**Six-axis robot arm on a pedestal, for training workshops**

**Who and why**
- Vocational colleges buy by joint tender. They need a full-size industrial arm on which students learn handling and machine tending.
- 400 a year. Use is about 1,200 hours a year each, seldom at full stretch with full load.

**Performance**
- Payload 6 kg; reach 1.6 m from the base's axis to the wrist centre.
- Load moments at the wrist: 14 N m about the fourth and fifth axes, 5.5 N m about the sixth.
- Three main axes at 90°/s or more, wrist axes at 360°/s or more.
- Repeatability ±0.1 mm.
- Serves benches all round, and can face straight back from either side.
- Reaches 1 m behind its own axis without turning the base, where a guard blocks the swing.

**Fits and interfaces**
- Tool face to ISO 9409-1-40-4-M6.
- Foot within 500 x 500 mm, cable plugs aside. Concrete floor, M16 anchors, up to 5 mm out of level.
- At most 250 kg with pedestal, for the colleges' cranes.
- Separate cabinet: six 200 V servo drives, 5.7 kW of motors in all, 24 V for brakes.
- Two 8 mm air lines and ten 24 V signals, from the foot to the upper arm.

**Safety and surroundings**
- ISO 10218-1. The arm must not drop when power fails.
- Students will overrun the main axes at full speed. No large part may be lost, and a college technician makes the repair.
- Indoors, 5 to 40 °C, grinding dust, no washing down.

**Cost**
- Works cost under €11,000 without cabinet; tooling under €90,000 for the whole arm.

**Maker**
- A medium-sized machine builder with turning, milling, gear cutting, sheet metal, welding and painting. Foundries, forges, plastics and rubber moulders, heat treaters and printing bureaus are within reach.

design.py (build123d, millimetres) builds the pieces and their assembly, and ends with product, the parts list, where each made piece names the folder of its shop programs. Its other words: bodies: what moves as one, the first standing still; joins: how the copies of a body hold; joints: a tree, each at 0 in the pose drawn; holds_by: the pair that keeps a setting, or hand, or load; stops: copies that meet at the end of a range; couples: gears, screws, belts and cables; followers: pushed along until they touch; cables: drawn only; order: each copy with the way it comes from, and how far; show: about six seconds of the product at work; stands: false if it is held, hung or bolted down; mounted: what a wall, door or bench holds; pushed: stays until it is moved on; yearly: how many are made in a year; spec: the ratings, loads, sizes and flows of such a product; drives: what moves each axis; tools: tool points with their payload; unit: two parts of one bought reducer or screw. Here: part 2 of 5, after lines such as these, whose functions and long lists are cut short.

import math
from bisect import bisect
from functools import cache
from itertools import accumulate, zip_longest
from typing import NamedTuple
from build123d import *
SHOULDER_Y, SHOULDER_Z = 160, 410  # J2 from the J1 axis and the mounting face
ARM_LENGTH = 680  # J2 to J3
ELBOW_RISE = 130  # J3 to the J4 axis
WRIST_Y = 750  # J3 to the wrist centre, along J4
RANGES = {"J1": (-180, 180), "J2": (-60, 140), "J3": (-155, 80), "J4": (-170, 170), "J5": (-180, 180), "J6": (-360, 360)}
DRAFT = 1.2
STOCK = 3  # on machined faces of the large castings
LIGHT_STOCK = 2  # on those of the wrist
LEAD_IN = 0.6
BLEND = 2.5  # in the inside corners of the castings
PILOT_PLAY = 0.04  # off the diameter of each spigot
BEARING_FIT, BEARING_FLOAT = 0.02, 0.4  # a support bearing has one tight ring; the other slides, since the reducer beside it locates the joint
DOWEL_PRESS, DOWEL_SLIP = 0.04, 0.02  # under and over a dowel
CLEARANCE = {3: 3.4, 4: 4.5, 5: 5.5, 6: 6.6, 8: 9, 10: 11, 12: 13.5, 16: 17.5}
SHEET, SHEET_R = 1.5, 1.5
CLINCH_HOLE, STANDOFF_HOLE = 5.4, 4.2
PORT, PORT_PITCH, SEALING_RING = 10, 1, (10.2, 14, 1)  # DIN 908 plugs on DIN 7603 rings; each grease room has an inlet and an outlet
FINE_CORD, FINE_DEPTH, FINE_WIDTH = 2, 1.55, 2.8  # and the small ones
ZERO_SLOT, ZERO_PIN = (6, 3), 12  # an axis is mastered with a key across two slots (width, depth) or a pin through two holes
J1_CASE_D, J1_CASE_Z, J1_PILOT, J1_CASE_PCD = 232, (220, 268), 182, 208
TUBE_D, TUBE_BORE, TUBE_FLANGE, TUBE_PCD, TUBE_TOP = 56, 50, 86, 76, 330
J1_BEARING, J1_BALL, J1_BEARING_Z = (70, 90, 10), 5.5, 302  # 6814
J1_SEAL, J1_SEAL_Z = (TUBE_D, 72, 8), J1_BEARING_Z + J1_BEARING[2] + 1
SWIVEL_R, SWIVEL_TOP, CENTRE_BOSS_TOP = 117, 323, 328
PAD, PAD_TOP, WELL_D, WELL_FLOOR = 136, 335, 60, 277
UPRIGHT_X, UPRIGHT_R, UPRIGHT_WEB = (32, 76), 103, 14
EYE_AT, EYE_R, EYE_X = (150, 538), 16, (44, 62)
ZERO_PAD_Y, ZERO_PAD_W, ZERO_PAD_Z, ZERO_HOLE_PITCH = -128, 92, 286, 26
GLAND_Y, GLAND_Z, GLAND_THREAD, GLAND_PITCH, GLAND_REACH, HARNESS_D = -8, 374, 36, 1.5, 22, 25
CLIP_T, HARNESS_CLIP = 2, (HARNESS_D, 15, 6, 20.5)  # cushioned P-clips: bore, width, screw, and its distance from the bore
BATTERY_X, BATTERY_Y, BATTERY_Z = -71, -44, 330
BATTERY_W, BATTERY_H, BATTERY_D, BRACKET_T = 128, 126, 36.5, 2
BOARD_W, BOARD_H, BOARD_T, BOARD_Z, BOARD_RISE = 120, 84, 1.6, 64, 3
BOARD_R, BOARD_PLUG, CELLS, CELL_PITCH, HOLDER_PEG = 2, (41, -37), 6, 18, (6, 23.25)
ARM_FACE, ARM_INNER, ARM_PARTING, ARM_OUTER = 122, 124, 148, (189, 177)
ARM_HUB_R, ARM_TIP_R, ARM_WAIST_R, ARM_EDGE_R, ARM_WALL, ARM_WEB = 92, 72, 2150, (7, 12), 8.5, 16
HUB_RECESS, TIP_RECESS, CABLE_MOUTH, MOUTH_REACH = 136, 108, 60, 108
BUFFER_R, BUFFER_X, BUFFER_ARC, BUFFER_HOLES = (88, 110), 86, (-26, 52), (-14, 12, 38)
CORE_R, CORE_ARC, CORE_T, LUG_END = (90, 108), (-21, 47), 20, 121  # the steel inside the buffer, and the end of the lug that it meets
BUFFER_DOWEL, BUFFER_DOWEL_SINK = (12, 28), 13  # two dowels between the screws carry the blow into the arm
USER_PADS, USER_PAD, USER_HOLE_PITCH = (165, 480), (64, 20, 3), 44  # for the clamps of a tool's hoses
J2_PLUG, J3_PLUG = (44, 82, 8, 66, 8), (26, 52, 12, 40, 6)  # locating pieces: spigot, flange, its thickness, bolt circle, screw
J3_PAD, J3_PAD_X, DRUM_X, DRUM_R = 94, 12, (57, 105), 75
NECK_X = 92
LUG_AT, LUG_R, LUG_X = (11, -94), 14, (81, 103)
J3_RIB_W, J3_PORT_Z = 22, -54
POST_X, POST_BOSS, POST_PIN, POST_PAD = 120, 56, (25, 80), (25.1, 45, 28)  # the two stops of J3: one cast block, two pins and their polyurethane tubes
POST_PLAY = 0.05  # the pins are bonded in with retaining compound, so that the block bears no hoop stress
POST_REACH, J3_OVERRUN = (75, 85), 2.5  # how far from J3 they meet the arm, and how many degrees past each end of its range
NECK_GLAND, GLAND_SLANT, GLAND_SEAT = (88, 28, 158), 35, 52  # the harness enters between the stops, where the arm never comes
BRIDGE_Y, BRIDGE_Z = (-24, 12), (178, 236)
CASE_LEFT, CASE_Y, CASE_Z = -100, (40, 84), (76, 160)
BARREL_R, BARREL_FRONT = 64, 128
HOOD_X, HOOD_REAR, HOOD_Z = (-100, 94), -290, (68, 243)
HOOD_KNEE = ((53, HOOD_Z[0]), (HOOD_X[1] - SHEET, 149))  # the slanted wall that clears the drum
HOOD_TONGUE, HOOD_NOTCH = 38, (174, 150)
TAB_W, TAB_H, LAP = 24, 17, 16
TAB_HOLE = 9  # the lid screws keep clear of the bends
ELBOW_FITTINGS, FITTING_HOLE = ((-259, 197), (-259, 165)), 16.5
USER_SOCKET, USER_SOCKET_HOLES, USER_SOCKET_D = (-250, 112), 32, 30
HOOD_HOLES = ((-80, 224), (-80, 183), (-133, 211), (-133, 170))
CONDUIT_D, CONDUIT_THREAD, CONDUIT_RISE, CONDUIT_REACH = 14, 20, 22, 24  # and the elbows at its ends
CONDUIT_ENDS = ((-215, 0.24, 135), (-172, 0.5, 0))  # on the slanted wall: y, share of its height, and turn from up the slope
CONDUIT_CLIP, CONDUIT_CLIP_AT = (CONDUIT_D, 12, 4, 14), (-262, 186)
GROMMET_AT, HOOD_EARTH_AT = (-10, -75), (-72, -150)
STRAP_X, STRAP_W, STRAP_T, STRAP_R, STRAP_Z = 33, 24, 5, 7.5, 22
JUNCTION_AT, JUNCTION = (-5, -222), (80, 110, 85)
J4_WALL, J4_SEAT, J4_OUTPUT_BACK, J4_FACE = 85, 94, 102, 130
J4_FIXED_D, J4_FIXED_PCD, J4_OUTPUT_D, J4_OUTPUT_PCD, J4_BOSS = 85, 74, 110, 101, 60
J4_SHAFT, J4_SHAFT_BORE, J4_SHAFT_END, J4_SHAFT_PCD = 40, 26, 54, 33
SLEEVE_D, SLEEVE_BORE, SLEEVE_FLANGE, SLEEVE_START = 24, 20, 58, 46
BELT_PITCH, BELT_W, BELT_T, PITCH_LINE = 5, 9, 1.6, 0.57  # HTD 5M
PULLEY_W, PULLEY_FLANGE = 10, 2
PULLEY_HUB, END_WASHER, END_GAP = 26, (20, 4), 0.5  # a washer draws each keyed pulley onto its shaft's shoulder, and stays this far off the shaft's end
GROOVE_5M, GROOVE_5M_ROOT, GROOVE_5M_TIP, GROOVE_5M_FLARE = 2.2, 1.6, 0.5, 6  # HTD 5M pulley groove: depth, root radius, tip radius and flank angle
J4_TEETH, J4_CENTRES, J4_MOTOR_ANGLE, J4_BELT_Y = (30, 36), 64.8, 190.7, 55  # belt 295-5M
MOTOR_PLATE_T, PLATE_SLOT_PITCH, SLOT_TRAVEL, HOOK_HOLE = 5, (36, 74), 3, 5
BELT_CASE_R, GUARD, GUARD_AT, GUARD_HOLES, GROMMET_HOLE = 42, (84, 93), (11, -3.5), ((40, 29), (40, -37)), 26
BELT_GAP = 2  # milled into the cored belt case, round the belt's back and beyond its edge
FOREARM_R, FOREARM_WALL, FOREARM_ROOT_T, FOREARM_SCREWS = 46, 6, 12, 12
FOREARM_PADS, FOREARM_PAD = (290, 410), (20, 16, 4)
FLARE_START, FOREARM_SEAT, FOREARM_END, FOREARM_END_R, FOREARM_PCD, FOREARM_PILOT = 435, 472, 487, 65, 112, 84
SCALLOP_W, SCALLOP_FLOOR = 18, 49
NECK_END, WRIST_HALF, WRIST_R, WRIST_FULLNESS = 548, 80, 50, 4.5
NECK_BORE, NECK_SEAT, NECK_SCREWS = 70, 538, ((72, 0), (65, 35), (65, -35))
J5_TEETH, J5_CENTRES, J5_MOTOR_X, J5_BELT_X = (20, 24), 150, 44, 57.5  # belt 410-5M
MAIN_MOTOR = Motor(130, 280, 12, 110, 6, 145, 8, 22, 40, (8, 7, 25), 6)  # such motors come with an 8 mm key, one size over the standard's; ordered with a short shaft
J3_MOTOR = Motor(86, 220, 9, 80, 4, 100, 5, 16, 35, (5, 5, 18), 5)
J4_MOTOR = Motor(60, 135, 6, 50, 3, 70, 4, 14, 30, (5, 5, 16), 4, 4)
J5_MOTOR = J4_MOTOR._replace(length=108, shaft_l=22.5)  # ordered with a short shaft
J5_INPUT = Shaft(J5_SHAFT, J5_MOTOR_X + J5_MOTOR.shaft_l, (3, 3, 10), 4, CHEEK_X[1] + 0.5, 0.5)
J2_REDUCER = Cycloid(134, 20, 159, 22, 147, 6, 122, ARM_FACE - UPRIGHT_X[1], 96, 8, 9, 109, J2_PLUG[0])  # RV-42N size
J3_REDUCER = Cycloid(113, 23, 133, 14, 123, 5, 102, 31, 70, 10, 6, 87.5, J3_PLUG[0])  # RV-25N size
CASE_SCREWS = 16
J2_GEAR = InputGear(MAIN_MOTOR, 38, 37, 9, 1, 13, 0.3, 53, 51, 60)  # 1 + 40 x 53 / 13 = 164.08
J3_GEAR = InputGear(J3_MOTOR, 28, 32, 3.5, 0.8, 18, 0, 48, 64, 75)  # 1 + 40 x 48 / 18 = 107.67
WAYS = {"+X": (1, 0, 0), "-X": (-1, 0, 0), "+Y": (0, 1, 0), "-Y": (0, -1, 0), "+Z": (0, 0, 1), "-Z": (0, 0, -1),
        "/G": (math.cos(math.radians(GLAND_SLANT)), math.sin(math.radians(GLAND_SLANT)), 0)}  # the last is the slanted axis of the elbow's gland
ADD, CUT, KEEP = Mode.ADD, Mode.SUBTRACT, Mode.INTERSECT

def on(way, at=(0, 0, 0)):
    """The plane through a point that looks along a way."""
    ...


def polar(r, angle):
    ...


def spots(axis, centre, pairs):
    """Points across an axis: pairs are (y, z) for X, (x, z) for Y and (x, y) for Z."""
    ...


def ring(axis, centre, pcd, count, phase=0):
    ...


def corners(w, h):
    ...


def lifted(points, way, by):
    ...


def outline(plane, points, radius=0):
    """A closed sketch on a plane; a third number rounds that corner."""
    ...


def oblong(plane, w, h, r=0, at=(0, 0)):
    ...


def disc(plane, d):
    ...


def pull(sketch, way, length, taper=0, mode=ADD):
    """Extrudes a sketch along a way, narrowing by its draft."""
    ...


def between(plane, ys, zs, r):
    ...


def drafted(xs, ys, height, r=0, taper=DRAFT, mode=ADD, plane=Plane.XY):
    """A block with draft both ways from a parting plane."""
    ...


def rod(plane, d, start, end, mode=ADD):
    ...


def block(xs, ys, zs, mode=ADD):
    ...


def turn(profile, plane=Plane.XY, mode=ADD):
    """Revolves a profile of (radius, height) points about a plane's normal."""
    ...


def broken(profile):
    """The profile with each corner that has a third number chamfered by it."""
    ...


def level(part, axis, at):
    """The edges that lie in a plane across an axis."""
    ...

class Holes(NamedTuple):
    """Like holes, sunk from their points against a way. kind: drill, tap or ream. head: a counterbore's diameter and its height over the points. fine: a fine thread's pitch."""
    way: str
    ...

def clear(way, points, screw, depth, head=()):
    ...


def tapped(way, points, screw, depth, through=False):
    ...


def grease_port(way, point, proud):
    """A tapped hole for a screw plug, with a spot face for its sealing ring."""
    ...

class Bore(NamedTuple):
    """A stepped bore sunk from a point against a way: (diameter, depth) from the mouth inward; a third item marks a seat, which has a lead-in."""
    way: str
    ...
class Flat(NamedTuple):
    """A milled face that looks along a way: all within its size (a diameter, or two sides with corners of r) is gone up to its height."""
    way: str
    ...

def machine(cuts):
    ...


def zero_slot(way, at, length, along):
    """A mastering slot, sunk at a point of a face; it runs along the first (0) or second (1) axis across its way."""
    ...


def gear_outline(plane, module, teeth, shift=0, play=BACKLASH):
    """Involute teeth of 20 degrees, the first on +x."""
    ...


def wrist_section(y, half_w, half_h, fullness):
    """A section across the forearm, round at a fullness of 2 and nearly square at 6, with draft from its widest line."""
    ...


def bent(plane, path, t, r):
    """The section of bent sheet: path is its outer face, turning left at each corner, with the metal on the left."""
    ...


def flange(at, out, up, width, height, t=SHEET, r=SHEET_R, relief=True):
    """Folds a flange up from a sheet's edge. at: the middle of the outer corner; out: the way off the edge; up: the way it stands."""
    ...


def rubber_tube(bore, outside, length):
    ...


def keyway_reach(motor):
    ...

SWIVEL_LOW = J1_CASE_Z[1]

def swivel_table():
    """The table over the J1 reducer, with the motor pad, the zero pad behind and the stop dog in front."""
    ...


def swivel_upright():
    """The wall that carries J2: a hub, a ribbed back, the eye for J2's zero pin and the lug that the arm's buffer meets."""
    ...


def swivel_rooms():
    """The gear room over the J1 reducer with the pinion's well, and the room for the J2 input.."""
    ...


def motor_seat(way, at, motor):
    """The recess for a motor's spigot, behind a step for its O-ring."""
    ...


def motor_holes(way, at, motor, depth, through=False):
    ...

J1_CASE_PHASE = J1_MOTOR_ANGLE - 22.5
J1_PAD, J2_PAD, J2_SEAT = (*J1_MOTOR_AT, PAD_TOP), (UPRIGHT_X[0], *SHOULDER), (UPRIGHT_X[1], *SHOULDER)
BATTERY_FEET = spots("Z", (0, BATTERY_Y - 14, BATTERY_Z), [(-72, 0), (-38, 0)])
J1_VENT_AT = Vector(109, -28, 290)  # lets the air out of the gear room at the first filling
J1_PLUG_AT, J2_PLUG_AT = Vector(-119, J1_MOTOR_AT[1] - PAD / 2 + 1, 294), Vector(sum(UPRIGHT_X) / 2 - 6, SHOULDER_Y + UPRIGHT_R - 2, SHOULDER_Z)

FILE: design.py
SWIVEL_CUTS = dict(
    sole=Flat("-Z", (0, 0, SWIVEL_LOW), 2 * SWIVEL_R + 1, STOCK + 1),
    pilot=Bore("-Z", (0, 0, SWIVEL_LOW), [(J1_PILOT, 7, "seat")]),
    bearing=Bore("-Z", (0, 0, J1_BEARING_Z - 1), [(J1_BEARING[1] + BEARING_FIT, J1_BEARING[2] + 1 + BEARING_FLOAT, "seat"), (84, J1_BEARING[2] + 2), (J1_SEAL[1], J1_BEARING[2] + J1_SEAL[2] + 2, "seat"), (TUBE_D + 3, PAD_TOP - J1_BEARING_Z + 2)]),
    case_mouths=Holes("-Z", ring("Z", (0, 0, SWIVEL_LOW), J1_CASE_PCD, 8, J1_CASE_PHASE), CLEARANCE[8], 12, through=False),
    case_screws=tapped("-Z", ring("Z", (0, 0, SWIVEL_LOW), J1_CASE_PCD, 8, J1_CASE_PHASE), 8, 35),
    pad=Flat("+Z", J1_PAD, (PAD + 8, PAD + 8), STOCK + 1, 10),
    j1_seat=motor_seat("+Z", J1_PAD, MAIN_MOTOR),
    j1_screws=motor_holes("+Z", J1_PAD, MAIN_MOTOR, 16),
    battery_pad=Flat("+Z", (-46, BATTERY_Y - 16, BATTERY_Z), (96, 32), 9, 8),
    battery_screws=tapped("+Z", BATTERY_FEET, 5, 10),
    j2_pad=Flat("-X", J2_PAD, 2 * UPRIGHT_R - 14, STOCK + 1),
    j2_seat=motor_seat("-X", J2_PAD, MAIN_MOTOR),
    j2_screws=motor_holes("-X", J2_PAD, MAIN_MOTOR, 16),
    j2_face=Flat("+X", J2_SEAT, J2_REDUCER.flange + 8, STOCK + 1),
    j2_pilot=Bore("+X", J2_SEAT, [(J2_REDUCER.body, J2_REDUCER.back + 1, "seat")]),
    j2_case_screws=tapped("+X", ring("X", J2_SEAT, J2_REDUCER.case_pcd, CASE_SCREWS), 6, 15),
    eye=Holes("+X", [(EYE_X[1], *EYE_AT)], ZERO_PIN, EYE_X[1] - EYE_X[0], "ream"),
    gland=Bore("+X", (UPRIGHT_X[1], GLAND_Y, GLAND_Z), [(GLAND_THREAD + 0.5, UPRIGHT_WEB + 0.5)]),
    zero_pad=Flat("-Y", (0, ZERO_PAD_Y, 274), (ZERO_PAD_W + 10, 76), STOCK + 1),
    zero_screws=tapped("-Y", [(x, ZERO_PAD_Y, ZERO_PAD_Z) for x in (-ZERO_HOLE_PITCH, ZERO_HOLE_PITCH)], 8, 10),
    zero_pin=Holes("-Y", [(0, ZERO_PAD_Y, ZERO_PAD_Z)], ZERO_PIN, 12, "ream", False),
    j1_grease=grease_port("-Y", J1_PLUG_AT, 3),
    j1_grease_way=Holes("-Y", [J1_PLUG_AT], 6, 66, through=False),
    j1_vent=grease_port("+X", J1_VENT_AT, 8),
    j1_vent_way=Holes("+X", [J1_VENT_AT], 6, 32, through=False),
    j2_grease=grease_port("+Y", J2_PLUG_AT, 3),
    j2_grease_way=Holes("+Y", [J2_PLUG_AT], 6, 70, through=False))


def make_swivel():
    with BuildPart() as swivel:
        add([swivel_table(), swivel_upright()])
        add(swivel_rooms(), mode=CUT)
        machine(SWIVEL_CUTS)
    return swivel.part


# The battery box: x across, y into the robot, z up, from the middle of the bracket's foot line.
BOARD_HOLES, LEAD_Z = corners(BOARD_W - 8, BOARD_H - 8), BOARD_Z + BOARD_PLUG[1]
BOARD_SCREWS = spots("Y", (0, 0, BOARD_Z), BOARD_HOLES)
CELL_PLACES = [(k - (CELLS - 1) / 2) * CELL_PITCH for k in range(CELLS)]
BATTERY_LID_SCREWS = spots("Y", (0, 0, 0), [(-52, 114), (44, 14)])


def make_battery_bracket():
    with BuildPart() as bracket:
        block((2 - BATTERY_W / 2, BATTERY_W / 2 - 2), (-BRACKET_T, 0), (0, BATTERY_H - 2))
        flange((25, 0, 0), "-Z", "-Y", 70, 22, BRACKET_T, BRACKET_T)
        block((60, BATTERY_W / 2), (-BRACKET_T, 0), (0, 5), CUT)
        clear("+Z", [p - Vector(BATTERY_X, BATTERY_Y, BATTERY_Z - BRACKET_T) for p in BATTERY_FEET], 5, BRACKET_T).cut()
        Holes("+Y", BOARD_SCREWS + BATTERY_LID_SCREWS, STANDOFF_HOLE, BRACKET_T).cut()
    return bracket.part


def make_battery_cover():
    with BuildPart() as cover:
        half, back, edge = BATTERY_W / 2, -BATTERY_D, SHEET + SHEET_R
        pull(bent(Plane.XY.offset(edge), [(-half, 0), (-half, back), (half, back), (half, 0)], SHEET, SHEET_R), "+Z", BATTERY_H - 2 * edge)
        flange((0, back, BATTERY_H), "+Z", "+Y", BATTERY_W - 2 * edge - 1, BATTERY_D, relief=False)
        clear("-Y", lifted(BATTERY_LID_SCREWS, "-Y", BATTERY_D), 3, SHEET).cut()
        pull(oblong(on("+X", (half - 2, 0, LEAD_Z)), 56, 7, 3), "+X", 3, mode=CUT)  # the lead's notch
    return cover.part


def make_battery_board():
    """Six lithium cells that keep the encoders' counts.."""
    with BuildPart() as board:
        pull(oblong(Plane.XY, BOARD_W, BOARD_H, BOARD_R), "+Z", BOARD_T)
        Holes("+Z", spots("Z", (0, 0, BOARD_T), BOARD_HOLES), 3.2, BOARD_T).cut()
        Holes("+Z", [(x + side * HOLDER_PEG[0], side * HOLDER_PEG[1], BOARD_T) for x in CELL_PLACES for side in (1, -1)], 2.65, BOARD_T).cut()
    return board.part


# ================================================================ lower arm
def waist_centre():
    a, b = ARM_HUB_R + ARM_WAIST_R, ARM_TIP_R + ARM_WAIST_R
    along = (a * a - b * b + ARM_LENGTH ** 2) / (2 * ARM_LENGTH)
    return math.sqrt(a * a - along * along), along


def arm_outline(x, inset=0):
    """Two hubs joined by a waist of two long arcs."""
    (across, along), tip = waist_centre(), Vector(0, ARM_LENGTH)
    with BuildSketch(Plane.YZ.offset(x)) as sketch:
        with BuildLine():
            centres = [Vector(side * across, along) for side in (1, -1)]
            low = [c.normalized() * (ARM_HUB_R - inset) for c in centres]
            high = [tip + (c - tip).normalized() * (ARM_TIP_R - inset) for c in centres]
            ThreePointArc(low[0], (0, inset - ARM_HUB_R), low[1])
            ThreePointArc(high[0], (0, ARM_LENGTH + ARM_TIP_R - inset), high[1])
            for side, start, end in zip((1, -1), low, high):
                ThreePointArc(start, (side * (across - ARM_WAIST_R - inset), along), end)
        make_face()
    return sketch.sketch


def arm_outer_face(inset=0):
    return Plane(origin=(ARM_OUTER[0] - inset, 0, 0), x_dir=(0, 1, 0), z_dir=(ARM_LENGTH, 0, ARM_OUTER[0] - ARM_OUTER[1]))


def arm_body(inset, edges):
    with BuildPart() as body:
        pull(arm_outline(ARM_PARTING, inset), "+X", 50, 2)
        pull(arm_outline(ARM_PARTING, inset), "-X", ARM_PARTING - ARM_INNER - inset, 2)
        split(bisect_by=arm_outer_face(inset), keep=Keep.BOTTOM)
        for side, edge in zip((0, -1), edges):
            fillet(body.faces().filter_by(GeomType.PLANE).sort_by(Axis.X)[side].edges(), edge)
    return body.part


def recess_outline(x, z, d, way, more=0):
    """A hub's recess, drawn out along the arm to the mouth where the harness enters."""
    r, small = d / 2 + more, CABLE_MOUTH / 2 + more
    angle = math.degrees(math.acos((r - small) / MOUTH_REACH))
    with BuildSketch(Plane.YZ.offset(x)) as sketch:
        with BuildLine():
            ends = [[(side * polar(q, angle)[1], z + way * (far + polar(q, angle)[0])) for side in (1, -1)] for q, far in ((r, 0), (small, MOUTH_REACH))]
            ThreePointArc(ends[0][0], (0, z - way * r), ends[0][1])
            ThreePointArc(ends[1][0], (0, z + way * (MOUTH_REACH + small)), ends[1][1])
            for pair in zip(*ends):
                Line(*pair)
        make_face()
    return sketch.sketch


ARM_FLOOR = ARM_FACE + ARM_WEB
ARM_RECESSES = ((0, HUB_RECESS, 1), (ARM_LENGTH, TIP_RECESS, -1))
USER_PAD_TOPS = [Vector(round(ARM_OUTER[0] + (ARM_OUTER[1] - ARM_OUTER[0]) * z / ARM_LENGTH + USER_PAD[2]), 0, z) for z in USER_PADS]


@cache
def arm_form():
    with BuildPart() as form:
        add(arm_body(0, ARM_EDGE_R))
        for z, reducer in ((0, J2_REDUCER), (ARM_LENGTH, J3_REDUCER)):
            pull(disc(on("-X", (ARM_INNER + 1, 0, z)), reducer.output + 10), "-X", ARM_INNER + 1 - ARM_FACE + STOCK, 10)
        for top in USER_PAD_TOPS:
            pull(oblong(on("-X", top), *USER_PAD[:2], 6), "-X", USER_PAD[2] + 2, -15)
    return form.part


@cache
def arm_room():
    """The hollow, which the harness runs through, and the two recesses that open into it."""
    with BuildPart() as room:
        add(arm_body(ARM_WALL, (4, 4)))
        for z, d, way in ARM_RECESSES:
            pull(outline(Plane.XZ.offset(-100), [(ARM_INNER, z - way * 100), (ARM_INNER, z + way * 170), (ARM_FLOOR + LIGHT_STOCK, z + way * 116), (ARM_FLOOR + LIGHT_STOCK, z - way * 100)]), "-Y", 200, mode=CUT)
        for z, d, way in ARM_RECESSES:
            pull(recess_outline(ARM_PARTING + 4, z, d, way), "+X", 45)
    return room.part


def round_hub(r, angle):
    return polar(r, angle)[::-1]


BUFFER_SCREWS = spots("X", (ARM_INNER, 0, 0), [round_hub(sum(BUFFER_R) / 2, a) for a in BUFFER_HOLES])
BUFFER_DOWELS = spots("X", (ARM_INNER, 0, 0), [round_hub(sum(BUFFER_R) / 2, (a + b) / 2) for a, b in zip(BUFFER_HOLES, BUFFER_HOLES[1:])])


def arm_end(name, z, reducer, plug):
    face, floor = (ARM_FACE, 0, z), (ARM_FLOOR, 0, z)
    return {
        name + "_face": Flat("-X", face, reducer.output + 12, STOCK + 1),
        name + "_floor": Flat("+X", floor, reducer.output_pcd + 26, LIGHT_STOCK + 1),
        name + "_bore": Bore("-X", face, [(plug[0], ARM_WEB + LIGHT_STOCK + 1, "seat")]),
        name + "_mouth": Bore("+X", floor, [(plug[0], 1, "seat")]),
        name + "_screws": clear("+X", ring("X", floor, reducer.output_pcd, reducer.output_count), reducer.output_screw, ARM_WEB),
        name + "_plug_screws": tapped("+X", ring("X", floor, plug[3], 3, 30 if reducer.output_count == 6 else 20), plug[4], ARM_WEB, True)}


ARM_CLIPS = [Vector(ARM_FLOOR, HARNESS_CLIP[3], z + way * MOUTH_REACH) for z, d, way in ARM_RECESSES]
ARM_CUTS = dict(**arm_end("j2", 0, J2_REDUCER, J2_PLUG), **arm_end("j3", ARM_LENGTH, J3_REDUCER, J3_PLUG),
                **{f"{joint}_clip": Flat("+X", (ARM_FLOOR, 5.5, p.Z), (48, HARNESS_CLIP[1] + 3), LIGHT_STOCK + 1, 6) for joint, p in zip(("j2", "j3"), ARM_CLIPS)},
                clip_screws=tapped("+X", ARM_CLIPS, HARNESS_CLIP[2], 9.5),
                **{f"user_pad_{k + 1}": tapped("+X", spots("X", top, [(USER_HOLE_PITCH / 2, 0), (-USER_HOLE_PITCH / 2, 0)]), 6, ARM_WALL + USER_PAD[2] + 1, True) for k, top in enumerate(USER_PAD_TOPS)},
                buffer_screws=tapped("-X", BUFFER_SCREWS, 6, 11.5),
                buffer_dowels=Holes("-X", BUFFER_DOWELS, BUFFER_DOWEL[0] - DOWEL_PRESS, ARM_WEB + 1, "ream"),
                # With J2 and J3 at zero these lie in line with the swivel's eye and the elbow's lug; a pin through both holes locks the joint while its motor is out
                zero_pins=Holes("-X", [(ARM_INNER, EYE_AT[0] - SHOULDER_Y, EYE_AT[1] - SHOULDER_Z), (ARM_INNER, LUG_AT[0], ARM_LENGTH + LUG_AT[1])], ZERO_PIN, ARM_WEB + 1, "ream"))


def make_lower_arm():
    with BuildPart() as arm:
        add(arm_form())
        add(arm_room(), mode=CUT)
        machine(ARM_CUTS)
    return arm.part


BUFFER_T = ARM_INNER - BUFFER_X
CORE_HOLES = clear("+Z", [Vector(-p.Y, p.Z, CORE_T) for p in BUFFER_SCREWS], 6, CORE_T)
CORE_DOWELS = Holes("-Z", [Vector(-p.Y, p.Z) for p in BUFFER_DOWELS], BUFFER_DOWEL[0] + 2 * DOWEL_SLIP, BUFFER_DOWEL[1] - BUFFER_DOWEL_SINK + 0.5, "ream", False)


def buffer_outline(radii, angles, corner):
    """z = 0 lies on the arm; x is against the arm's y."""
    with BuildSketch() as arc:
        with BuildLine():
            for r in radii:
                ThreePointArc(*[round_hub(r, -a) for a in (angles[0], sum(angles) / 2, angles[1])])
            for a in angles:
                Line(*[round_hub(r, -a) for r in radii])
        make_face()
        fillet(vertices(), corner)
    return arc.sketch


def make_buffer_core():
    """Takes the screws' clamp, and the blow once the rubber is flat: 41 to 90 kN at full speed. Each of its dowels shears at 88 kN."""
    with BuildPart() as core:
        pull(buffer_outline(CORE_R, CORE_ARC, 3), "+Z", CORE_T)
        CORE_HOLES.cut()
        CORE_DOWELS.cut()
    return core.part


def make_buffer():
    with BuildPart() as buffer:
        pull(buffer_outline(BUFFER_R, BUFFER_ARC, 4), "+Z", BUFFER_T, 1)
        fillet(level(buffer.part, "Z", BUFFER_T), 2)
        pull(buffer_outline(CORE_R, CORE_ARC, 3), "+Z", CORE_T, mode=CUT)
        Holes("+Z", lifted(CORE_HOLES.points, "+Z", BUFFER_T - CORE_T), 12, BUFFER_T - CORE_T).cut()
    return buffer.part


PLUG_REACH, PLUG_GROOVE, PLUG_HOLLOW = ARM_WEB + 8, ARM_WEB + 2, (14, 4)


def plug_profile(plug):
    """A locating piece: its spigot goes through the arm and seals inside the reducer's bore, so that no grease reaches the screw holes.."""
    r, flange_r, t = plug[0] / 2 - PILOT_PLAY / 2, plug[1] / 2, plug[2]
    groove = [(r, -PLUG_GROOVE - FINE_WIDTH), (plug[0] / 2 - FINE_DEPTH, -PLUG_GROOVE - FINE_WIDTH), (plug[0] / 2 - FINE_DEPTH, -PLUG_GROOVE), (r, -PLUG_GROOVE)]
    return broken([(0, -PLUG_HOLLOW[1]), (PLUG_HOLLOW[0] / 2, -PLUG_HOLLOW[1]), (PLUG_HOLLOW[0] / 2, -PLUG_REACH), (r, -PLUG_REACH, LEAD_IN), *groove, (r, 0), (flange_r, 0), (flange_r, t, 1), (0, t)])


def plug_holes(plug):
    return clear("+Z", ring("Z", (0, 0, plug[2]), plug[3], 3), plug[4], plug[2])


def plug_outlet_hole(plug):
    return Holes("+Z", [(0, 0, plug[2])], PORT, plug[2] + PLUG_HOLLOW[1], "tap", fine=PORT_PITCH)


def locating_piece(plug):
    with BuildPart() as piece:
        turn(plug_profile(plug))
        plug_holes(plug).cut()
        plug_outlet_hole(plug).cut()
    return piece.part


def make_j2_locating_piece():
    return locating_piece(J2_PLUG)


def make_j3_locating_piece():
    return locating_piece(J3_PLUG)


def gear_bore_depth(gear):
    return gear.motor.shaft_l - gear.motor.collar + 1


def gear_neck(gear):
    return gear.module * (gear.teeth / 2 + gear.shift - 1.25) - 0.25


def gear_tip(gear):
    return gear.module * (gear.teeth / 2 + gear.shift + 1)


def gear_profile(gear):
    tip, neck, bore = gear_tip(gear), gear_neck(gear), CLEARANCE[gear.motor.end_screw] / 2
    return broken([(gear.motor.shaft / 2, 0, 0.5), (gear.hub / 2, 0, 0.5), (gear.hub / 2, gear.hub_l, gear.relief), (neck, gear.hub_l), (neck, gear.start), (tip, gear.start), (tip, gear.end),
                   (bore, gear.end), (bore, gear_bore_depth(gear)), (gear.motor.shaft / 2, gear_bore_depth(gear))])


def keyway_runout(gear):
    """The cross hole that the keyway's cutter runs out into."""
    d = gear.motor.key[0] + 1
    return Holes("+X", [(gear.hub / 2, 0, gear_bore_depth(gear) - d / 2 - 0.5)], d, gear.hub / 2 - 3)


def input_gear(gear):
    with BuildPart() as teeth:
        pull(gear_outline(Plane.XY.offset(gear.start), gear.module, gear.teeth, gear.shift), "+Z", gear.end - gear.start)
        rod(Plane.XY, CLEARANCE[gear.motor.end_screw], gear.start, gear.end, CUT)
    with BuildPart() as part:
        turn(gear_profile(gear))
        split(bisect_by=Plane.XY.offset(gear.start), keep=Keep.BOTTOM)
        add(teeth.part)
        keyway_runout(gear).cut()
        block((0, keyway_reach(gear.motor)), (-gear.motor.key[0] / 2, gear.motor.key[0] / 2), (0, keyway_runout(gear).points[0][2]), CUT)
    return part.part


def make_j2_input_gear():
    return input_gear(J2_GEAR)


def make_j3_input_gear():
    return input_gear(J3_GEAR)


# ================================================================ elbow housing
ELBOW_PARTING = Plane.YZ.offset(DRUM_X[0])
J4_MOTOR_AT = polar(J4_CENTRES, J4_MOTOR_ANGLE)
J4_AXIS = on("+Y", (0, 0, ELBOW_RISE))


def post_place(end, side, reach):
    """Where a stop's pad touches a flank of the lower arm when J3 has overrun an end of its range."""
    across, along = waist_centre()
    aside = across - math.sqrt((ARM_WAIST_R - POST_PAD[1] / 2) ** 2 - (ARM_LENGTH - reach - along) ** 2)
    return Vector(POST_X, side * aside, -reach).rotate(Axis.X, end + side * J3_OVERRUN)


POSTS = [post_place(*row) for row in zip(RANGES["J3"], (-1, 1), POST_REACH)]
POST_MIDDLE, NECK_FLOOR = (POSTS[0] + POSTS[1]) / 2, NECK_X - 22


@cache
def elbow_form():
    """Left of the parting: motor pad, belt case, J4 barrel and the bridge that carries the hood. Right of it: the drum, and the neck with the gland's boss and the block of the stops, which a web ties to the drum."""
    reach, low, high = DRUM_X[0] - CASE_LEFT, ELBOW_RISE - BARREL_R - 2, ELBOW_RISE + BARREL_R + 2
    bridge = ((BRIDGE_Y[0] - 5.5, BRIDGE_Y[1] + 3), (BRIDGE_Z[0] - 3, BRIDGE_Z[1] + 3))
    barrel_y = (CASE_Y[0] - 5.5, BARREL_FRONT + 5)
    with BuildPart() as barrel:
        with BuildSketch(Plane.XZ.offset(-barrel_y[1])):
            with BuildLine():
                ends = [(polar(BARREL_R, a)[0], ELBOW_RISE + polar(BARREL_R, a)[1]) for a in (92, 180, 268)]
                ThreePointArc(*ends)
                Polyline(ends[0], (DRUM_X[0], high), (DRUM_X[0], low), ends[2])
            make_face()
        extrude(amount=barrel_y[1] - barrel_y[0], dir=(0, -1, 0))
        pull(between(ELBOW_PARTING, barrel_y, (low - 10, high + 10), 0), "-X", reach, DRAFT, KEEP)
    with BuildPart() as bars:
        pull(between(ELBOW_PARTING, *bridge, 8), "-X", reach, DRAFT)
        pull(between(ELBOW_PARTING, (barrel_y[0] + 0.5, CASE_Y[1] + 3), (CASE_Z[0] - 3, CASE_Z[1] + 3), 8), "-X", reach, DRAFT)
        fillet(level(bars.part, "X", CASE_LEFT), 3)
    with BuildPart() as neck:
        side = [(bridge[0][0], 0), (50, -54), (barrel_y[1], low - 6, 30), (barrel_y[1], high + 1, 6), (62, high + 1, 20), (bridge[0][1] + 2, bridge[1][1] + 1, 12), (bridge[0][0], bridge[1][1] + 1, 8)]
        pull(outline(ELBOW_PARTING, side), "+X", NECK_X - DRUM_X[0], 2)
        fillet(level(neck.part, "X", NECK_X), 4)
        pull(outline(Plane.YZ.offset(NECK_X), [(-12, 100), (116, 100), (116, 180), (52, 180), (-12, 226)], 9), "-X", NECK_X - NECK_FLOOR, 6, CUT)
        fillet(level(neck.part, "X", NECK_FLOOR), 2 * BLEND)
    with BuildPart() as boss:
        pull(oblong(on("+X", (NECK_FLOOR - 1, NECK_GLAND[1] - 7, NECK_GLAND[2])), GLAND_SEAT + 22, GLAND_SEAT + 2, 24), "+X", 37, 3)
        split(bisect_by=on("/G", NECK_GLAND).offset(LIGHT_STOCK), keep=Keep.BOTTOM)
    with BuildPart() as stops:
        ends = [(post.Y, post.Z) for post in POSTS]
        with BuildSketch(Plane.YZ.offset(POST_X + LIGHT_STOCK)) as top:
            SlotCenterPoint((POST_MIDDLE.Y, POST_MIDDLE.Z), ends[0], POST_BOSS)
        pull(top.sketch, "-X", POST_X + LIGHT_STOCK - NECK_FLOOR + 1, -2 * DRAFT)
        along, inward = (Vector(ends[1]) - Vector(ends[0])).normalized() * (POST_BOSS / 2 - 6), Vector(POST_MIDDLE.Y, POST_MIDDLE.Z) * -0.6
        web = [Vector(ends[0]) - along, Vector(ends[1]) + along]
        pull(outline(Plane.YZ.offset(LUG_X[1]), [(p.X, p.Y) for p in web + [p + inward for p in web[::-1]]]), "-X", LUG_X[1] - NECK_FLOOR + 1, -2 * DRAFT)
    with BuildPart() as form:
        pull(disc(ELBOW_PARTING, 2 * DRUM_R), "+X", DRUM_X[1] + STOCK - DRUM_X[0], DRAFT)
        lug = [(LUG_AT[0] - 22, -60), (LUG_AT[0] - LUG_R, LUG_AT[1] - LUG_R, 12), (LUG_AT[0] + LUG_R, LUG_AT[1] - LUG_R, 12), (LUG_AT[0] + 22, -60)]
        pull(outline(Plane.YZ.offset(LUG_X[0]), lug), "+X", LUG_X[1] - LUG_X[0], 2)
        fillet(form.edges(Select.NEW), BLEND)
        pull(oblong(ELBOW_PARTING, J3_PAD + 2, J3_PAD + 2, 8), "-X", DRUM_X[0] - J3_PAD_X + STOCK, DRAFT)
        fillet(level(form.part, "X", DRUM_X[0]).filter_by(lambda e: e.length < J3_PAD), 2 * BLEND)
        pull(between(ELBOW_PARTING, (20, 46), (30, low + 8), 4), "-X", 36, 2)
        pull(between(ELBOW_PARTING, (-J3_RIB_W / 2 - 1, J3_RIB_W / 2 + 1), (J3_PORT_Z - J3_RIB_W / 2 - 1, -J3_PAD / 2 + 15), J3_RIB_W / 2), "-X", DRUM_X[0] - J3_PAD_X + STOCK, DRAFT)
        add([neck.part, barrel.part, bars.part, boss.part, stops.part])
    return form.part


@cache
def elbow_rooms():
    """The room for the J3 reducer and its input."""
    with BuildPart() as j3:
        r = J3_REDUCER.body / 2 - STOCK
        turn([(0, 0), (26, 0), (26, 70), (r, 70), (r, DRUM_X[1] + 10), (0, DRUM_X[1] + 10)], on("+X"))
    with BuildPart() as j4:
        floor = J4_WALL - LIGHT_STOCK
        turn([(0, 25), (BELT_CASE_R, 25), (BELT_CASE_R, floor), (23, floor), (23, J4_SEAT + 6), (J4_OUTPUT_D / 2 - 1, J4_SEAT + 6), (J4_OUTPUT_D / 2 - 1, BARREL_FRONT + 12), (0, BARREL_FRONT + 12)], J4_AXIS)
        with BuildSketch(on("-Y", (0, 76, ELBOW_RISE))):
            SlotCenterPoint((J4_MOTOR_AT[0] / 2, J4_MOTOR_AT[1] / 2), J4_MOTOR_AT, 57)
        extrude(amount=76 - 25)
    return j3.part, j4.part


J3_MOTOR_PAD, J3_SEAT = (J3_PAD_X, 0, 0), (ARM_FACE - J3_REDUCER.face, 0, 0)
J4_PLATE_AT = (J4_MOTOR_AT[0], CASE_Y[0], ELBOW_RISE + J4_MOTOR_AT[1])

BRIDGE_SCREWS = [Vector(x, BRIDGE_Y[0], HOOD_Z[1] - 15) for x in (-26, -3, 20)]
GUARD_SEAT = Vector(0, CASE_Y[0], ELBOW_RISE)
STRAP_FACE = -J3_PAD / 2 + 2
J3_PLUG_AT = Vector(J3_PAD_X, 0, J3_PORT_Z)
ELBOW_CUTS = dict(
    drum=Flat("+X", (DRUM_X[1], 0, 0), 2 * DRUM_R + 4, STOCK + 1),
    j3_pilot=Bore("+X", (DRUM_X[1], 0, 0), [(J3_REDUCER.flange + 1, J3_REDUCER.flange_t), (J3_REDUCER.body, J3_REDUCER.flange_t + J3_REDUCER.back + 1, "seat")]),
    j3_case_screws=tapped("+X", ring("X", J3_SEAT, J3_REDUCER.case_pcd, CASE_SCREWS), 5, 13),
    lug=Holes("+X", [(LUG_X[1], *LUG_AT)], ZERO_PIN, LUG_X[1] - LUG_X[0], "ream"),
    post_face=Flat("+X", POST_MIDDLE, (2 * POST_BOSS, 2 * POST_BOSS), LIGHT_STOCK + 1),
    posts=Holes("+X", POSTS, POST_PIN[0] + POST_PLAY, POST_PIN[1] - POST_PAD[2], "ream", False),
    gland_seat=Flat("/G", NECK_GLAND, GLAND_SEAT, 8),
    gland_way=Bore("/G", NECK_GLAND, [(GLAND_THREAD - GLAND_PITCH, 52)]),
    gland=Holes("/G", [NECK_GLAND], GLAND_THREAD, GLAND_REACH + 3, "tap", fine=GLAND_PITCH),
    pad=Flat("-X", (J3_PAD_X, 0, -10), (J3_PAD + 6, J3_PAD + 26), STOCK + 1, 10),
    j3_seat=motor_seat("-X", J3_MOTOR_PAD, J3_MOTOR),
    j3_screws=motor_holes("-X", J3_MOTOR_PAD, J3_MOTOR, 13),
    barrel=Flat("+Y", (14, BARREL_FRONT, 120), (170, 170), 6),
    j4_pilot=Bore("+Y", (0, BARREL_FRONT, ELBOW_RISE), [(J4_OUTPUT_D + 4, BARREL_FRONT - J4_SEAT - 3), (J4_FIXED_D, BARREL_FRONT - J4_SEAT, "seat")]),
    zero_slot=zero_slot("+Y", (0, BARREL_FRONT, ELBOW_RISE + BARREL_R - 3), 20, 1),
    bridge=Flat("-Y", (-3, BRIDGE_Y[0], 164), (216, 176), 7, 10),
    bridge_screws=tapped("-Y", BRIDGE_SCREWS, 5, 12),
    motor_plate=Flat("-Y", J4_PLATE_AT, (84, 94), 7, 10),
    plate_screws=tapped("-Y", spots("Y", J4_PLATE_AT, corners(*PLATE_SLOT_PITCH)), 4, 11),
    guard_seat=Flat("-Y", spots("Y", GUARD_SEAT, [GUARD_AT])[0], (GUARD[0] + 2, GUARD[1] + 2), 7, 10),
    guard_screws=tapped("-Y", spots("Y", GUARD_SEAT, GUARD_HOLES), 4, 9),
    j4_screws=clear("-Y", ring("Y", (0, J4_WALL, ELBOW_RISE), J4_FIXED_PCD, CASE_SCREWS, 180 / CASE_SCREWS), 4, J4_SEAT - J4_WALL, (9, LIGHT_STOCK + 1)),
    strap_seat=Flat("-Y", (STRAP_X, STRAP_FACE, 0), (STRAP_W + 4, J3_PAD + 18), 4, 6),
    strap_screw=tapped("-Y", [Vector(STRAP_X, STRAP_FACE, STRAP_Z)], 5, 12.5),
    grease=Holes("-X", [J3_PLUG_AT], PORT, 12, "tap", False, fine=PORT_PITCH),
    grease_way=Holes("-X", [J3_PLUG_AT], 6, J3_SEAT[0] - J3_REDUCER.back - J3_PAD_X, through=False))


def belt_outline(plane, teeth, centres, t):
    """What lies within t of a belt's inside: round the motor pulley at +x and the driven one at the origin."""
    small, big = (pulley_r(n) + t for n in teeth)
    angle = math.degrees(math.acos((big - small) / centres))
    with BuildSketch(plane) as sketch:
        with BuildLine():
            ends = [[(x + polar(r, side * angle)[0], polar(r, side * angle)[1]) for side in (1, -1)] for x, r in ((0, big), (centres, small))]
            ThreePointArc(ends[0][0], (-big, 0), ends[0][1])
            ThreePointArc(ends[1][0], (centres + small, 0), ends[1][1])
            for pair in zip(*ends):
                Line(*pair)
        make_face()
    return sketch.sketch


BELT_WAY_END = J4_BELT_Y + BELT_W + BELT_GAP


def belt_way():
    """The floor of the way that is milled for the J4 belt, so that the cast skin cannot reach it.."""
    return belt_outline(on("-Y", (0, BELT_WAY_END, ELBOW_RISE)).rotated((0, -J4_MOTOR_ANGLE, 0)), J4_TEETH, J4_CENTRES, BELT_T + BELT_GAP)


def make_elbow_housing():
    with BuildPart() as housing:
        add(elbow_form())
        add(elbow_rooms(), mode=CUT)
        machine(ELBOW_CUTS)
        pull(belt_way(), "-Y", BELT_WAY_END - CASE_Y[0], mode=CUT)
    return housing.part


def make_elbow_stop_pad():
    """95 Shore A. Squeezed to half its wall, it takes up the 42 J of an overrun at full speed, at about 20 kN."""
    return rubber_tube(*POST_PAD)


# ================================================================ hood over the J4 motor and the junction box
HOOD_BACK = HOOD_REAR + SHEET  # the lid lies behind this
# The tabs for the lid: x and z on the wall's outer face, and the way that each stands.
HOOD_TABS = [(HOOD_X[0], 199, "+X"), (HOOD_X[0], 117, "+X"), (-58, HOOD_Z[1], "-Z"), (40, HOOD_Z[1], "-Z"), (HOOD_X[1], 185, "-X")]
FLOOR_TABS = [(-56, HOOD_Z[0], "+Z"), (30, HOOD_Z[0], "+Z")]
LID_SCREWS = [Vector(x, HOOD_BACK, z) + Vector(WAYS[way]) * TAB_HOLE for x, z, way in HOOD_TABS + FLOOR_TABS]
KNEE = Vector(*HOOD_KNEE[1]) - Vector(*HOOD_KNEE[0])
# The conduit's elbows lie under the slanted wall, so that it stays on the hood's side of the lower arm.
CONDUIT_SEATS = [Plane(origin=(HOOD_KNEE[0][0] + KNEE.X * up, y, HOOD_KNEE[0][1] + KNEE.Y * up), x_dir=(KNEE.X, 0, KNEE.Y), z_dir=(KNEE.Y, 0, -KNEE.X)) for y, up, _ in CONDUIT_ENDS]
CONDUIT_SCREW = Vector(HOOD_X[1], CONDUIT_CLIP_AT[0], CONDUIT_CLIP_AT[1] + CONDUIT_CLIP[3])
HOOD_EARTH = Vector(*HOOD_EARTH_AT, HOOD_Z[0])
USER_SOCKET_SCREWS = spots("X", (HOOD_X[0], *USER_SOCKET), corners(USER_SOCKET_HOLES, USER_SOCKET_HOLES))
STRAP_TOP = Vector(STRAP_X, STRAP_FACE - 24, HOOD_Z[0])
JUNCTION_FEET = tapped("-Z", [Vector(0, side * (JUNCTION[1] / 2 - 10), 0) for side in (1, -1)], 4, 10)
JUNCTION_SCREWS = [p + Vector(*JUNCTION_AT, HOOD_Z[0]) for p in JUNCTION_FEET.points]


def make_hood():
    (left, right), (low, top), front = HOOD_X, HOOD_Z, BRIDGE_Y[0]
    with BuildPart() as hood:
        pull(bent(Plane.XZ.offset(-HOOD_BACK), [(right, HOOD_KNEE[1][1] + 2), (right, top), (left, top), (left, low + 3)], SHEET, SHEET_R), "+Y", front - HOOD_BACK)
        pull(outline(Plane.YZ.offset(left), [(front, low + 3), (HOOD_TONGUE, low + 3, 3), (HOOD_TONGUE, HOOD_NOTCH[1], 5), (front, HOOD_NOTCH[0])]), "+X", SHEET)
        flange((-3, front, top), "+Y", "-Z", 96, 22)
        for x, z, way in HOOD_TABS:
            flange((x, HOOD_BACK, z), "-Y", way, TAB_W, TAB_H)
        Holes("-Y", LID_SCREWS[:len(HOOD_TABS)], CLINCH_HOLE, SHEET).cut()
        clear("+Y", BRIDGE_SCREWS, 5, SHEET).cut()
        wall = (left, 0, 0)
        Holes("-X", spots("X", wall, HOOD_HOLES), 6.5, SHEET).cut()
        Holes("-X", spots("X", wall, ELBOW_FITTINGS), FITTING_HOLE, SHEET).cut()
        Holes("-X", spots("X", wall, [USER_SOCKET]), USER_SOCKET_D, SHEET).cut()
        clear("-X", USER_SOCKET_SCREWS, 3, SHEET).cut()
        Holes("+X", [CONDUIT_SCREW], CLINCH_HOLE, SHEET).cut()
    return hood.part


def make_hood_floor():
    left, low, knee = HOOD_X[0] + SHEET, HOOD_Z[0], HOOD_KNEE[1]
    with BuildPart() as floor:
        path = [(left, low + LAP), (left, low), *HOOD_KNEE, (knee[0], knee[1] + LAP)]
        pull(bent(Plane.XZ.offset(-HOOD_BACK), path, SHEET, SHEET_R), "+Y", BRIDGE_Y[0] - 8 - HOOD_BACK)
        for x, z, way in FLOOR_TABS:
            flange((x, HOOD_BACK, z), "-Y", way, TAB_W, TAB_H)
        Holes("-Y", LID_SCREWS[len(HOOD_TABS):], CLINCH_HOLE, SHEET).cut()
        Holes("-Z", [STRAP_TOP], CLINCH_HOLE, SHEET).cut()
        clear("-Z", JUNCTION_SCREWS, 4, SHEET).cut()
        clear("-Z", [HOOD_EARTH], 5, SHEET).cut()
        Holes("-Z", [(*GROMMET_AT, low)], GROMMET_HOLE, SHEET).cut()
        for seat in CONDUIT_SEATS:
            rod(seat, CONDUIT_THREAD + 0.5, -SHEET - 1, 1, CUT)
    return floor.part


def make_hood_lid():
    (left, right), (low, top) = HOOD_X, HOOD_Z
    with BuildPart() as lid:
        pull(outline(Plane.XZ.offset(-HOOD_BACK), [(left, low), HOOD_KNEE[0], (right, HOOD_KNEE[1][1]), (right, top), (left, top)], 3), "-Y", SHEET)
        clear("+Y", LID_SCREWS, 4, SHEET).cut()
    return lid.part


def make_hood_strap():
    with BuildPart() as strap:
        path = [(STRAP_FACE, STRAP_Z - 10), (STRAP_FACE, HOOD_Z[0]), (STRAP_TOP.Y - 10, HOOD_Z[0])]
        pull(bent(Plane.YZ.offset(STRAP_X - STRAP_W / 2), path, STRAP_T, STRAP_R), "+X", STRAP_W)
        clear("+Y", ELBOW_CUTS["strap_screw"].points, 5, STRAP_T).cut()
        clear("+Z", [STRAP_TOP], 4, STRAP_T).cut()
    return strap.part


def pulley_r(teeth):
    return round(teeth * BELT_PITCH / math.tau - PITCH_LINE, 2)


PULLEY_L = PULLEY_FLANGE + PULLEY_W
J4_PULLEY_Y, J4_PULLEY_WEB = J4_BELT_Y - 0.5 + PULLEY_L, 4.5
J4_PULLEY_SEAT = J4_PULLEY_Y - J4_SHAFT_END
J4_PULLEY_HOLES = clear("+Z", ring("Z", (0, 0, J4_PULLEY_SEAT + J4_PULLEY_WEB), J4_SHAFT_PCD, 4, 45), 3, J4_PULLEY_WEB)
# The height of each keyed pulley's flange along its shaft; the one on the J5 reducer has its flange outward.
J4_PULLEY_RISE, J5_PULLEY_RISE = (belt - 0.5 - PULLEY_FLANGE - motor for belt, motor in ((J4_BELT_Y, CASE_Y[0] - MOTOR_PLATE_T), (J5_BELT_X, J5_MOTOR_X)))
PULLEY_RISE = {J4_MOTOR: J4_PULLEY_RISE, J5_MOTOR: J5_PULLEY_RISE, J5_INPUT: J5_BELT_X - 0.5 + PULLEY_L}


def pulley_profile(teeth, shaft=None):
    """The flange lies at z = 0 to 2, the teeth above it. A keyed pulley's hub reaches from its shaft's shoulder to the end washer.
    The hollow J4 pulley ends in a web that is screwed to its shaft's end."""
    r, hub = pulley_r(teeth), PULLEY_HUB / 2
    rim = [(r + 2, 0), (r + 2, PULLEY_FLANGE), (r, PULLEY_FLANGE)]
    if not shaft:
        top = J4_PULLEY_SEAT + J4_PULLEY_WEB
        return broken([(J4_SHAFT / 2, 0, 0.4), *rim, (r, top), (J4_SHAFT_BORE / 2, top, 0.4), (J4_SHAFT_BORE / 2, J4_PULLEY_SEAT), (J4_SHAFT / 2, J4_PULLEY_SEAT)])
    bore, shoulder, washer = shaft.shaft / 2, shaft.collar - PULLEY_RISE[shaft], shaft.shaft_l + END_GAP - PULLEY_RISE[shaft]
    if shaft is J5_INPUT:
        recess = END_WASHER[0] / 2 + 0.5
        return broken([(bore, -washer, 0.4), (recess, -washer), (recess, 0), *rim, (r, PULLEY_L), (hub, PULLEY_L), (hub, -shoulder, 0.4), (bore, -shoulder, 0.4)])
    return broken([(bore, shoulder, 0.4), (hub, shoulder, 0.4), (hub, 0), *rim, (r, washer), (bore, washer, 0.4)])


def groove_flank(teeth):
    """The +y side of a groove that opens along +x: where its tip radius leaves the rim, and where its straight flank starts and ends."""
    r, along, across = pulley_r(teeth), Vector(polar(1, GROOVE_5M_FLARE)), Vector(polar(1, GROOVE_5M_FLARE + 90))
    low = Vector(r - GROOVE_5M + GROOVE_5M_ROOT, 0) + across * GROOVE_5M_ROOT
    beside = low + across * GROOVE_5M_TIP
    run = math.sqrt((r - GROOVE_5M_TIP) ** 2 - beside.dot(across) ** 2) - beside.dot(along)
    return (beside + along * run).normalized() * r, low + along * run, low


def pulley(teeth, shaft=None):
    profile, r, (rim, high, low) = pulley_profile(teeth, shaft), pulley_r(teeth), groove_flank(teeth)
    with BuildSketch(mode=Mode.PRIVATE) as groove:
        with BuildLine():
            Polyline((r + 1, 0), (r + 1, rim.Y), rim)
            RadiusArc(rim, high, GROOVE_5M_TIP)
            Line(high, low)
            RadiusArc(low, (r - GROOVE_5M, 0), -GROOVE_5M_ROOT)
            mirror(about=Plane.XZ)
        make_face()
    with BuildPart() as wheel:
        turn(profile)
        with BuildSketch(Plane.XY.offset(PULLEY_FLANGE)):
            with PolarLocations(0, teeth):
                add(groove.sketch)
        extrude(amount=max(z for _, z in profile), dir=(0, 0, 1), mode=CUT)
        if shaft:
            block((0, keyway_reach(shaft)), (-shaft.key[0] / 2, shaft.key[0] / 2), (-shaft.shaft_l, shaft.shaft_l), CUT)
        else:
            J4_PULLEY_HOLES.cut()
    return wheel.part


def make_j4_motor_pulley():
    return pulley(J4_TEETH[0], J4_MOTOR)


def make_j4_hollow_pulley():
    return pulley(J4_TEETH[1])


def make_j5_motor_pulley():
    return pulley(J5_TEETH[0], J5_MOTOR)


def make_j5_pulley():
    return pulley(J5_TEETH[1], J5_INPUT)


END_WASHER_HOLE, END_WASHER_SINK = clear("+Z", [(0, 0, END_WASHER[1])], 4, END_WASHER[1]), 9


def make_end_washer():
    d, t = END_WASHER
    with BuildPart() as washer:
        rod(Plane.XY, d, 0, t)
        with Locations(*END_WASHER_HOLE.points):
            CounterSinkHole(END_WASHER_HOLE.d / 2, END_WASHER_SINK / 2, counter_sink_angle=90)
    return washer.part


PLATE_SIZE = (62, 86)
PLATE_CUTS = dict(seat=Bore("+Z", (0, 0, MOTOR_PLATE_T), [(J4_MOTOR.spigot, MOTOR_PLATE_T + 0.5, "seat")]),
                  screws=motor_holes("+Z", (0, 0, MOTOR_PLATE_T), J4_MOTOR, MOTOR_PLATE_T, True))


def make_motor_plate():
    """Carries a belt motor; a spring balance, hooked in its two holes, draws it along its slots to the belt's tension."""
    with BuildPart() as plate:
        with BuildSketch():
            RectangleRounded(*PLATE_SIZE, 6)
            with Locations(*corners(*PLATE_SLOT_PITCH)):
                SlotCenterToCenter(SLOT_TRAVEL, CLEARANCE[4], mode=CUT)
            with GridLocations(0, PLATE_SLOT_PITCH[1], 1, 2):
                Circle(HOOK_HOLE / 2, mode=CUT)
        extrude(amount=MOTOR_PLATE_T)
        machine(PLATE_CUTS)
    return plate.part


def make_pulley_guard():
    """Shuts the belt case behind the hollow pulley, and holds the wrist's leads on the J4 axis."""
    with BuildPart() as guard:
        pull(oblong(Plane.XY, *GUARD, 10, GUARD_AT), "+Z", SHEET)
        rod(Plane.XY, GROMMET_HOLE, 0, SHEET, CUT)
        clear("+Z", spots("Z", (0, 0, SHEET), GUARD_HOLES), 4, SHEET).cut()
    return guard.part


SLEEVE_L = J4_FACE + 3 - SLEEVE_START
SLEEVE_PROFILE = broken([(SLEEVE_BORE / 2, 0, 0.6), (SLEEVE_D / 2, 0, 0.6), (SLEEVE_D / 2, SLEEVE_L), (SLEEVE_FLANGE / 2, SLEEVE_L), (SLEEVE_FLANGE / 2, SLEEVE_L + 3.6), (SLEEVE_BORE / 2, SLEEVE_L + 3.6, 1)])


def make_cable_sleeve():
    """Keeps the wrist's leads off the fast hollow shaft of J4; the forearm tube shuts its flange in."""
    with BuildPart() as sleeve:
        turn(SLEEVE_PROFILE)
    return sleeve.part


# ================================================================ forearm tube; its z is the J4 axis
ROOT_END = J4_FACE + FOREARM_ROOT_T
ROOT_R, ROOT_NECK_R = J4_OUTPUT_D / 2 + 1, FOREARM_R - 1.5


@cache
def forearm_form():
    with BuildPart() as form:
        turn([(0, J4_FACE - 6), (ROOT_R, J4_FACE - 6), (ROOT_R, ROOT_END), (ROOT_NECK_R, ROOT_END + 0.5), (FOREARM_R, 240, 500), (FOREARM_R, FLARE_START, 40),
              (FOREARM_END_R, FOREARM_SEAT - 4, 16), (FOREARM_END_R, FOREARM_END + 6), (0, FOREARM_END + 6)])
        drafted((-80, 80), (J4_FACE - STOCK - 0.3, FOREARM_END + STOCK + 0.4), 70, mode=KEEP, plane=Plane.YZ)
        length, width, rise = FOREARM_PAD
        for z in FOREARM_PADS:  # for the clamps of a tool's hoses, drilled to suit
            drafted((-FOREARM_R - rise, 4 - FOREARM_R), (z - length / 2, z + length / 2), width / 2, 2, 5, plane=Plane.YZ)
    return form.part


@cache
def forearm_room():
    r, root = FOREARM_R - FOREARM_WALL - 1, J4_BOSS / 2 - STOCK
    with BuildPart() as room:
        turn([(0, J4_FACE - 30), (root, J4_FACE - 30), (root, ROOT_END), (r, ROOT_END + 14, 10), (r, FOREARM_END + 30), (0, FOREARM_END + 30)])
    return room.part


SCALLOP_ANGLES = range(0, 360, 60)
SCALLOP = Flat("+X", (SCALLOP_FLOOR, 0, FOREARM_SEAT - 20), (SCALLOP_W, 40), 20, 4.5)
FOREARM_CUTS = dict(
    root=Flat("-Z", (0, 0, J4_FACE), 2 * ROOT_R + 4, STOCK + 2),
    root_pilot=Bore("-Z", (0, 0, J4_FACE), [(J4_BOSS, 7, "seat")]),
    root_screws=tapped("-Z", ring("Z", (0, 0, J4_FACE), J4_OUTPUT_PCD, FOREARM_SCREWS, 15), 4, FOREARM_ROOT_T + 0.5, True),
    zero_slot=Flat("-Z", (0, -ROOT_R - ZERO_SLOT[1], ROOT_END + 1), (ZERO_SLOT[0], 4 * ZERO_SLOT[1]), FOREARM_ROOT_T + 2, 2.6),
    end=Flat("+Z", (0, 0, FOREARM_END), 2 * FOREARM_END_R + 4, STOCK + 2),
    end_pilot=Bore("+Z", (0, 0, FOREARM_END), [(FOREARM_PILOT, 6, "seat")]),
    end_screws=clear("+Z", ring("Z", (0, 0, FOREARM_END), FOREARM_PCD, 6), 6, FOREARM_END - FOREARM_SEAT))


def make_forearm_tube():
    with BuildPart() as scallop:
        pull(oblong(on(SCALLOP.way, SCALLOP.at), *SCALLOP.size, SCALLOP.r), "+X", SCALLOP.height)
    with BuildPart() as tube:
        add(forearm_form())
        add(forearm_room(), mode=CUT)
        add([scallop.part.rotate(Axis.Z, a) for a in SCALLOP_ANGLES], mode=CUT)
        machine(FOREARM_CUTS)
    return tube.part


# ================================================================ wrist neck and fork (y along J4)
WRIST_HIGH = WRIST_R + 2
NECK_ROWS = [(FOREARM_END - 7, FOREARM_END_R, FOREARM_END_R, 2), (FOREARM_END + 8, FOREARM_END_R, FOREARM_END_R, 2), (510, 66, 62, 2.3), (524, 73, 56, 3.3),
             (537, WRIST_HALF - 1, WRIST_HIGH + 0.5, 4.3), (NECK_END + 4, WRIST_HALF, WRIST_HIGH, WRIST_FULLNESS)]  # y, half width, half height, fullness


@cache
def neck_form():
    with BuildPart() as form:
        add(Solid.make_loft([wrist_section(*row) for row in NECK_ROWS]))
        drafted((-90, 90), (FOREARM_END - LIGHT_STOCK - 1.5, NECK_END + LIGHT_STOCK + 1.3), 70, mode=KEEP)
        turn([(0, FOREARM_END - 8.5), (FOREARM_PILOT / 2 + LIGHT_STOCK, FOREARM_END - 7), (FOREARM_PILOT / 2 + LIGHT_STOCK, FOREARM_END), (0, FOREARM_END)], on("+Y"))
    return form.part


@cache
def neck_room():
    with BuildPart() as room:
        r = NECK_BORE / 2
        turn([(0, FOREARM_END - 35), (r, FOREARM_END - 35), (r, 497), (r + 9, 512, 8), (r + 9, 530, 8), (r + 5, 540), (r + 5, NECK_END + 30), (0, NECK_END + 30)], on("+Y"))
    return room.part


WRIST_SCREWS = [(side * x, z) for side in (1, -1) for x, z in NECK_SCREWS]
WRIST_DOWELS = [(side * 62, side * 17) for side in (1, -1)]
NECK_NOTCHES = [Flat("-Y", (x + math.copysign(7, x), NECK_SEAT, z + math.copysign(7, z) * bool(z)), (26, 26 if z else 12), 32, 5.5) for x, z in WRIST_SCREWS]
NECK_SPIGOT = (FOREARM_PILOT - 4 * PILOT_PLAY, 5)  # milled, so it has more play than a turned spigot
NECK_CUTS = dict(
    front=Flat("+Y", (0, NECK_END, 0), (2 * WRIST_HALF + 8, 2 * WRIST_HIGH + 12), 5),
    dowels=Holes("+Y", spots("Y", (0, NECK_END, 0), WRIST_DOWELS), 6 - DOWEL_PRESS / 2, 9, "ream", False),
    **{f"notch {k + 1}": notch for k, notch in enumerate(NECK_NOTCHES)},
    fork_screws=clear("-Y", spots("Y", (0, NECK_SEAT, 0), WRIST_SCREWS), 5, NECK_END - NECK_SEAT),
    tube_screws=tapped("-Y", ring("Y", (0, FOREARM_END, 0), FOREARM_PCD, 6), 6, 17))


def make_wrist_neck():
    r, tip = NECK_SPIGOT[0] / 2, FOREARM_END - NECK_SPIGOT[1]
    with BuildPart() as neck:
        add(neck_form())
        add(neck_room(), mode=CUT)
        turn([(0, tip), (r - LEAD_IN, tip), (r, tip + LEAD_IN), (r, FOREARM_END), (80, FOREARM_END), (80, tip - 10), (0, tip - 10)], on("+Y"), CUT)
        machine(NECK_CUTS)
    return neck.part


J5_MOTOR_Y = WRIST_Y - J5_CENTRES
J5_AXIS = on("+X", (0, WRIST_Y, 0))
J5_BOSS_X, J5_BOSS_R = 34, 42
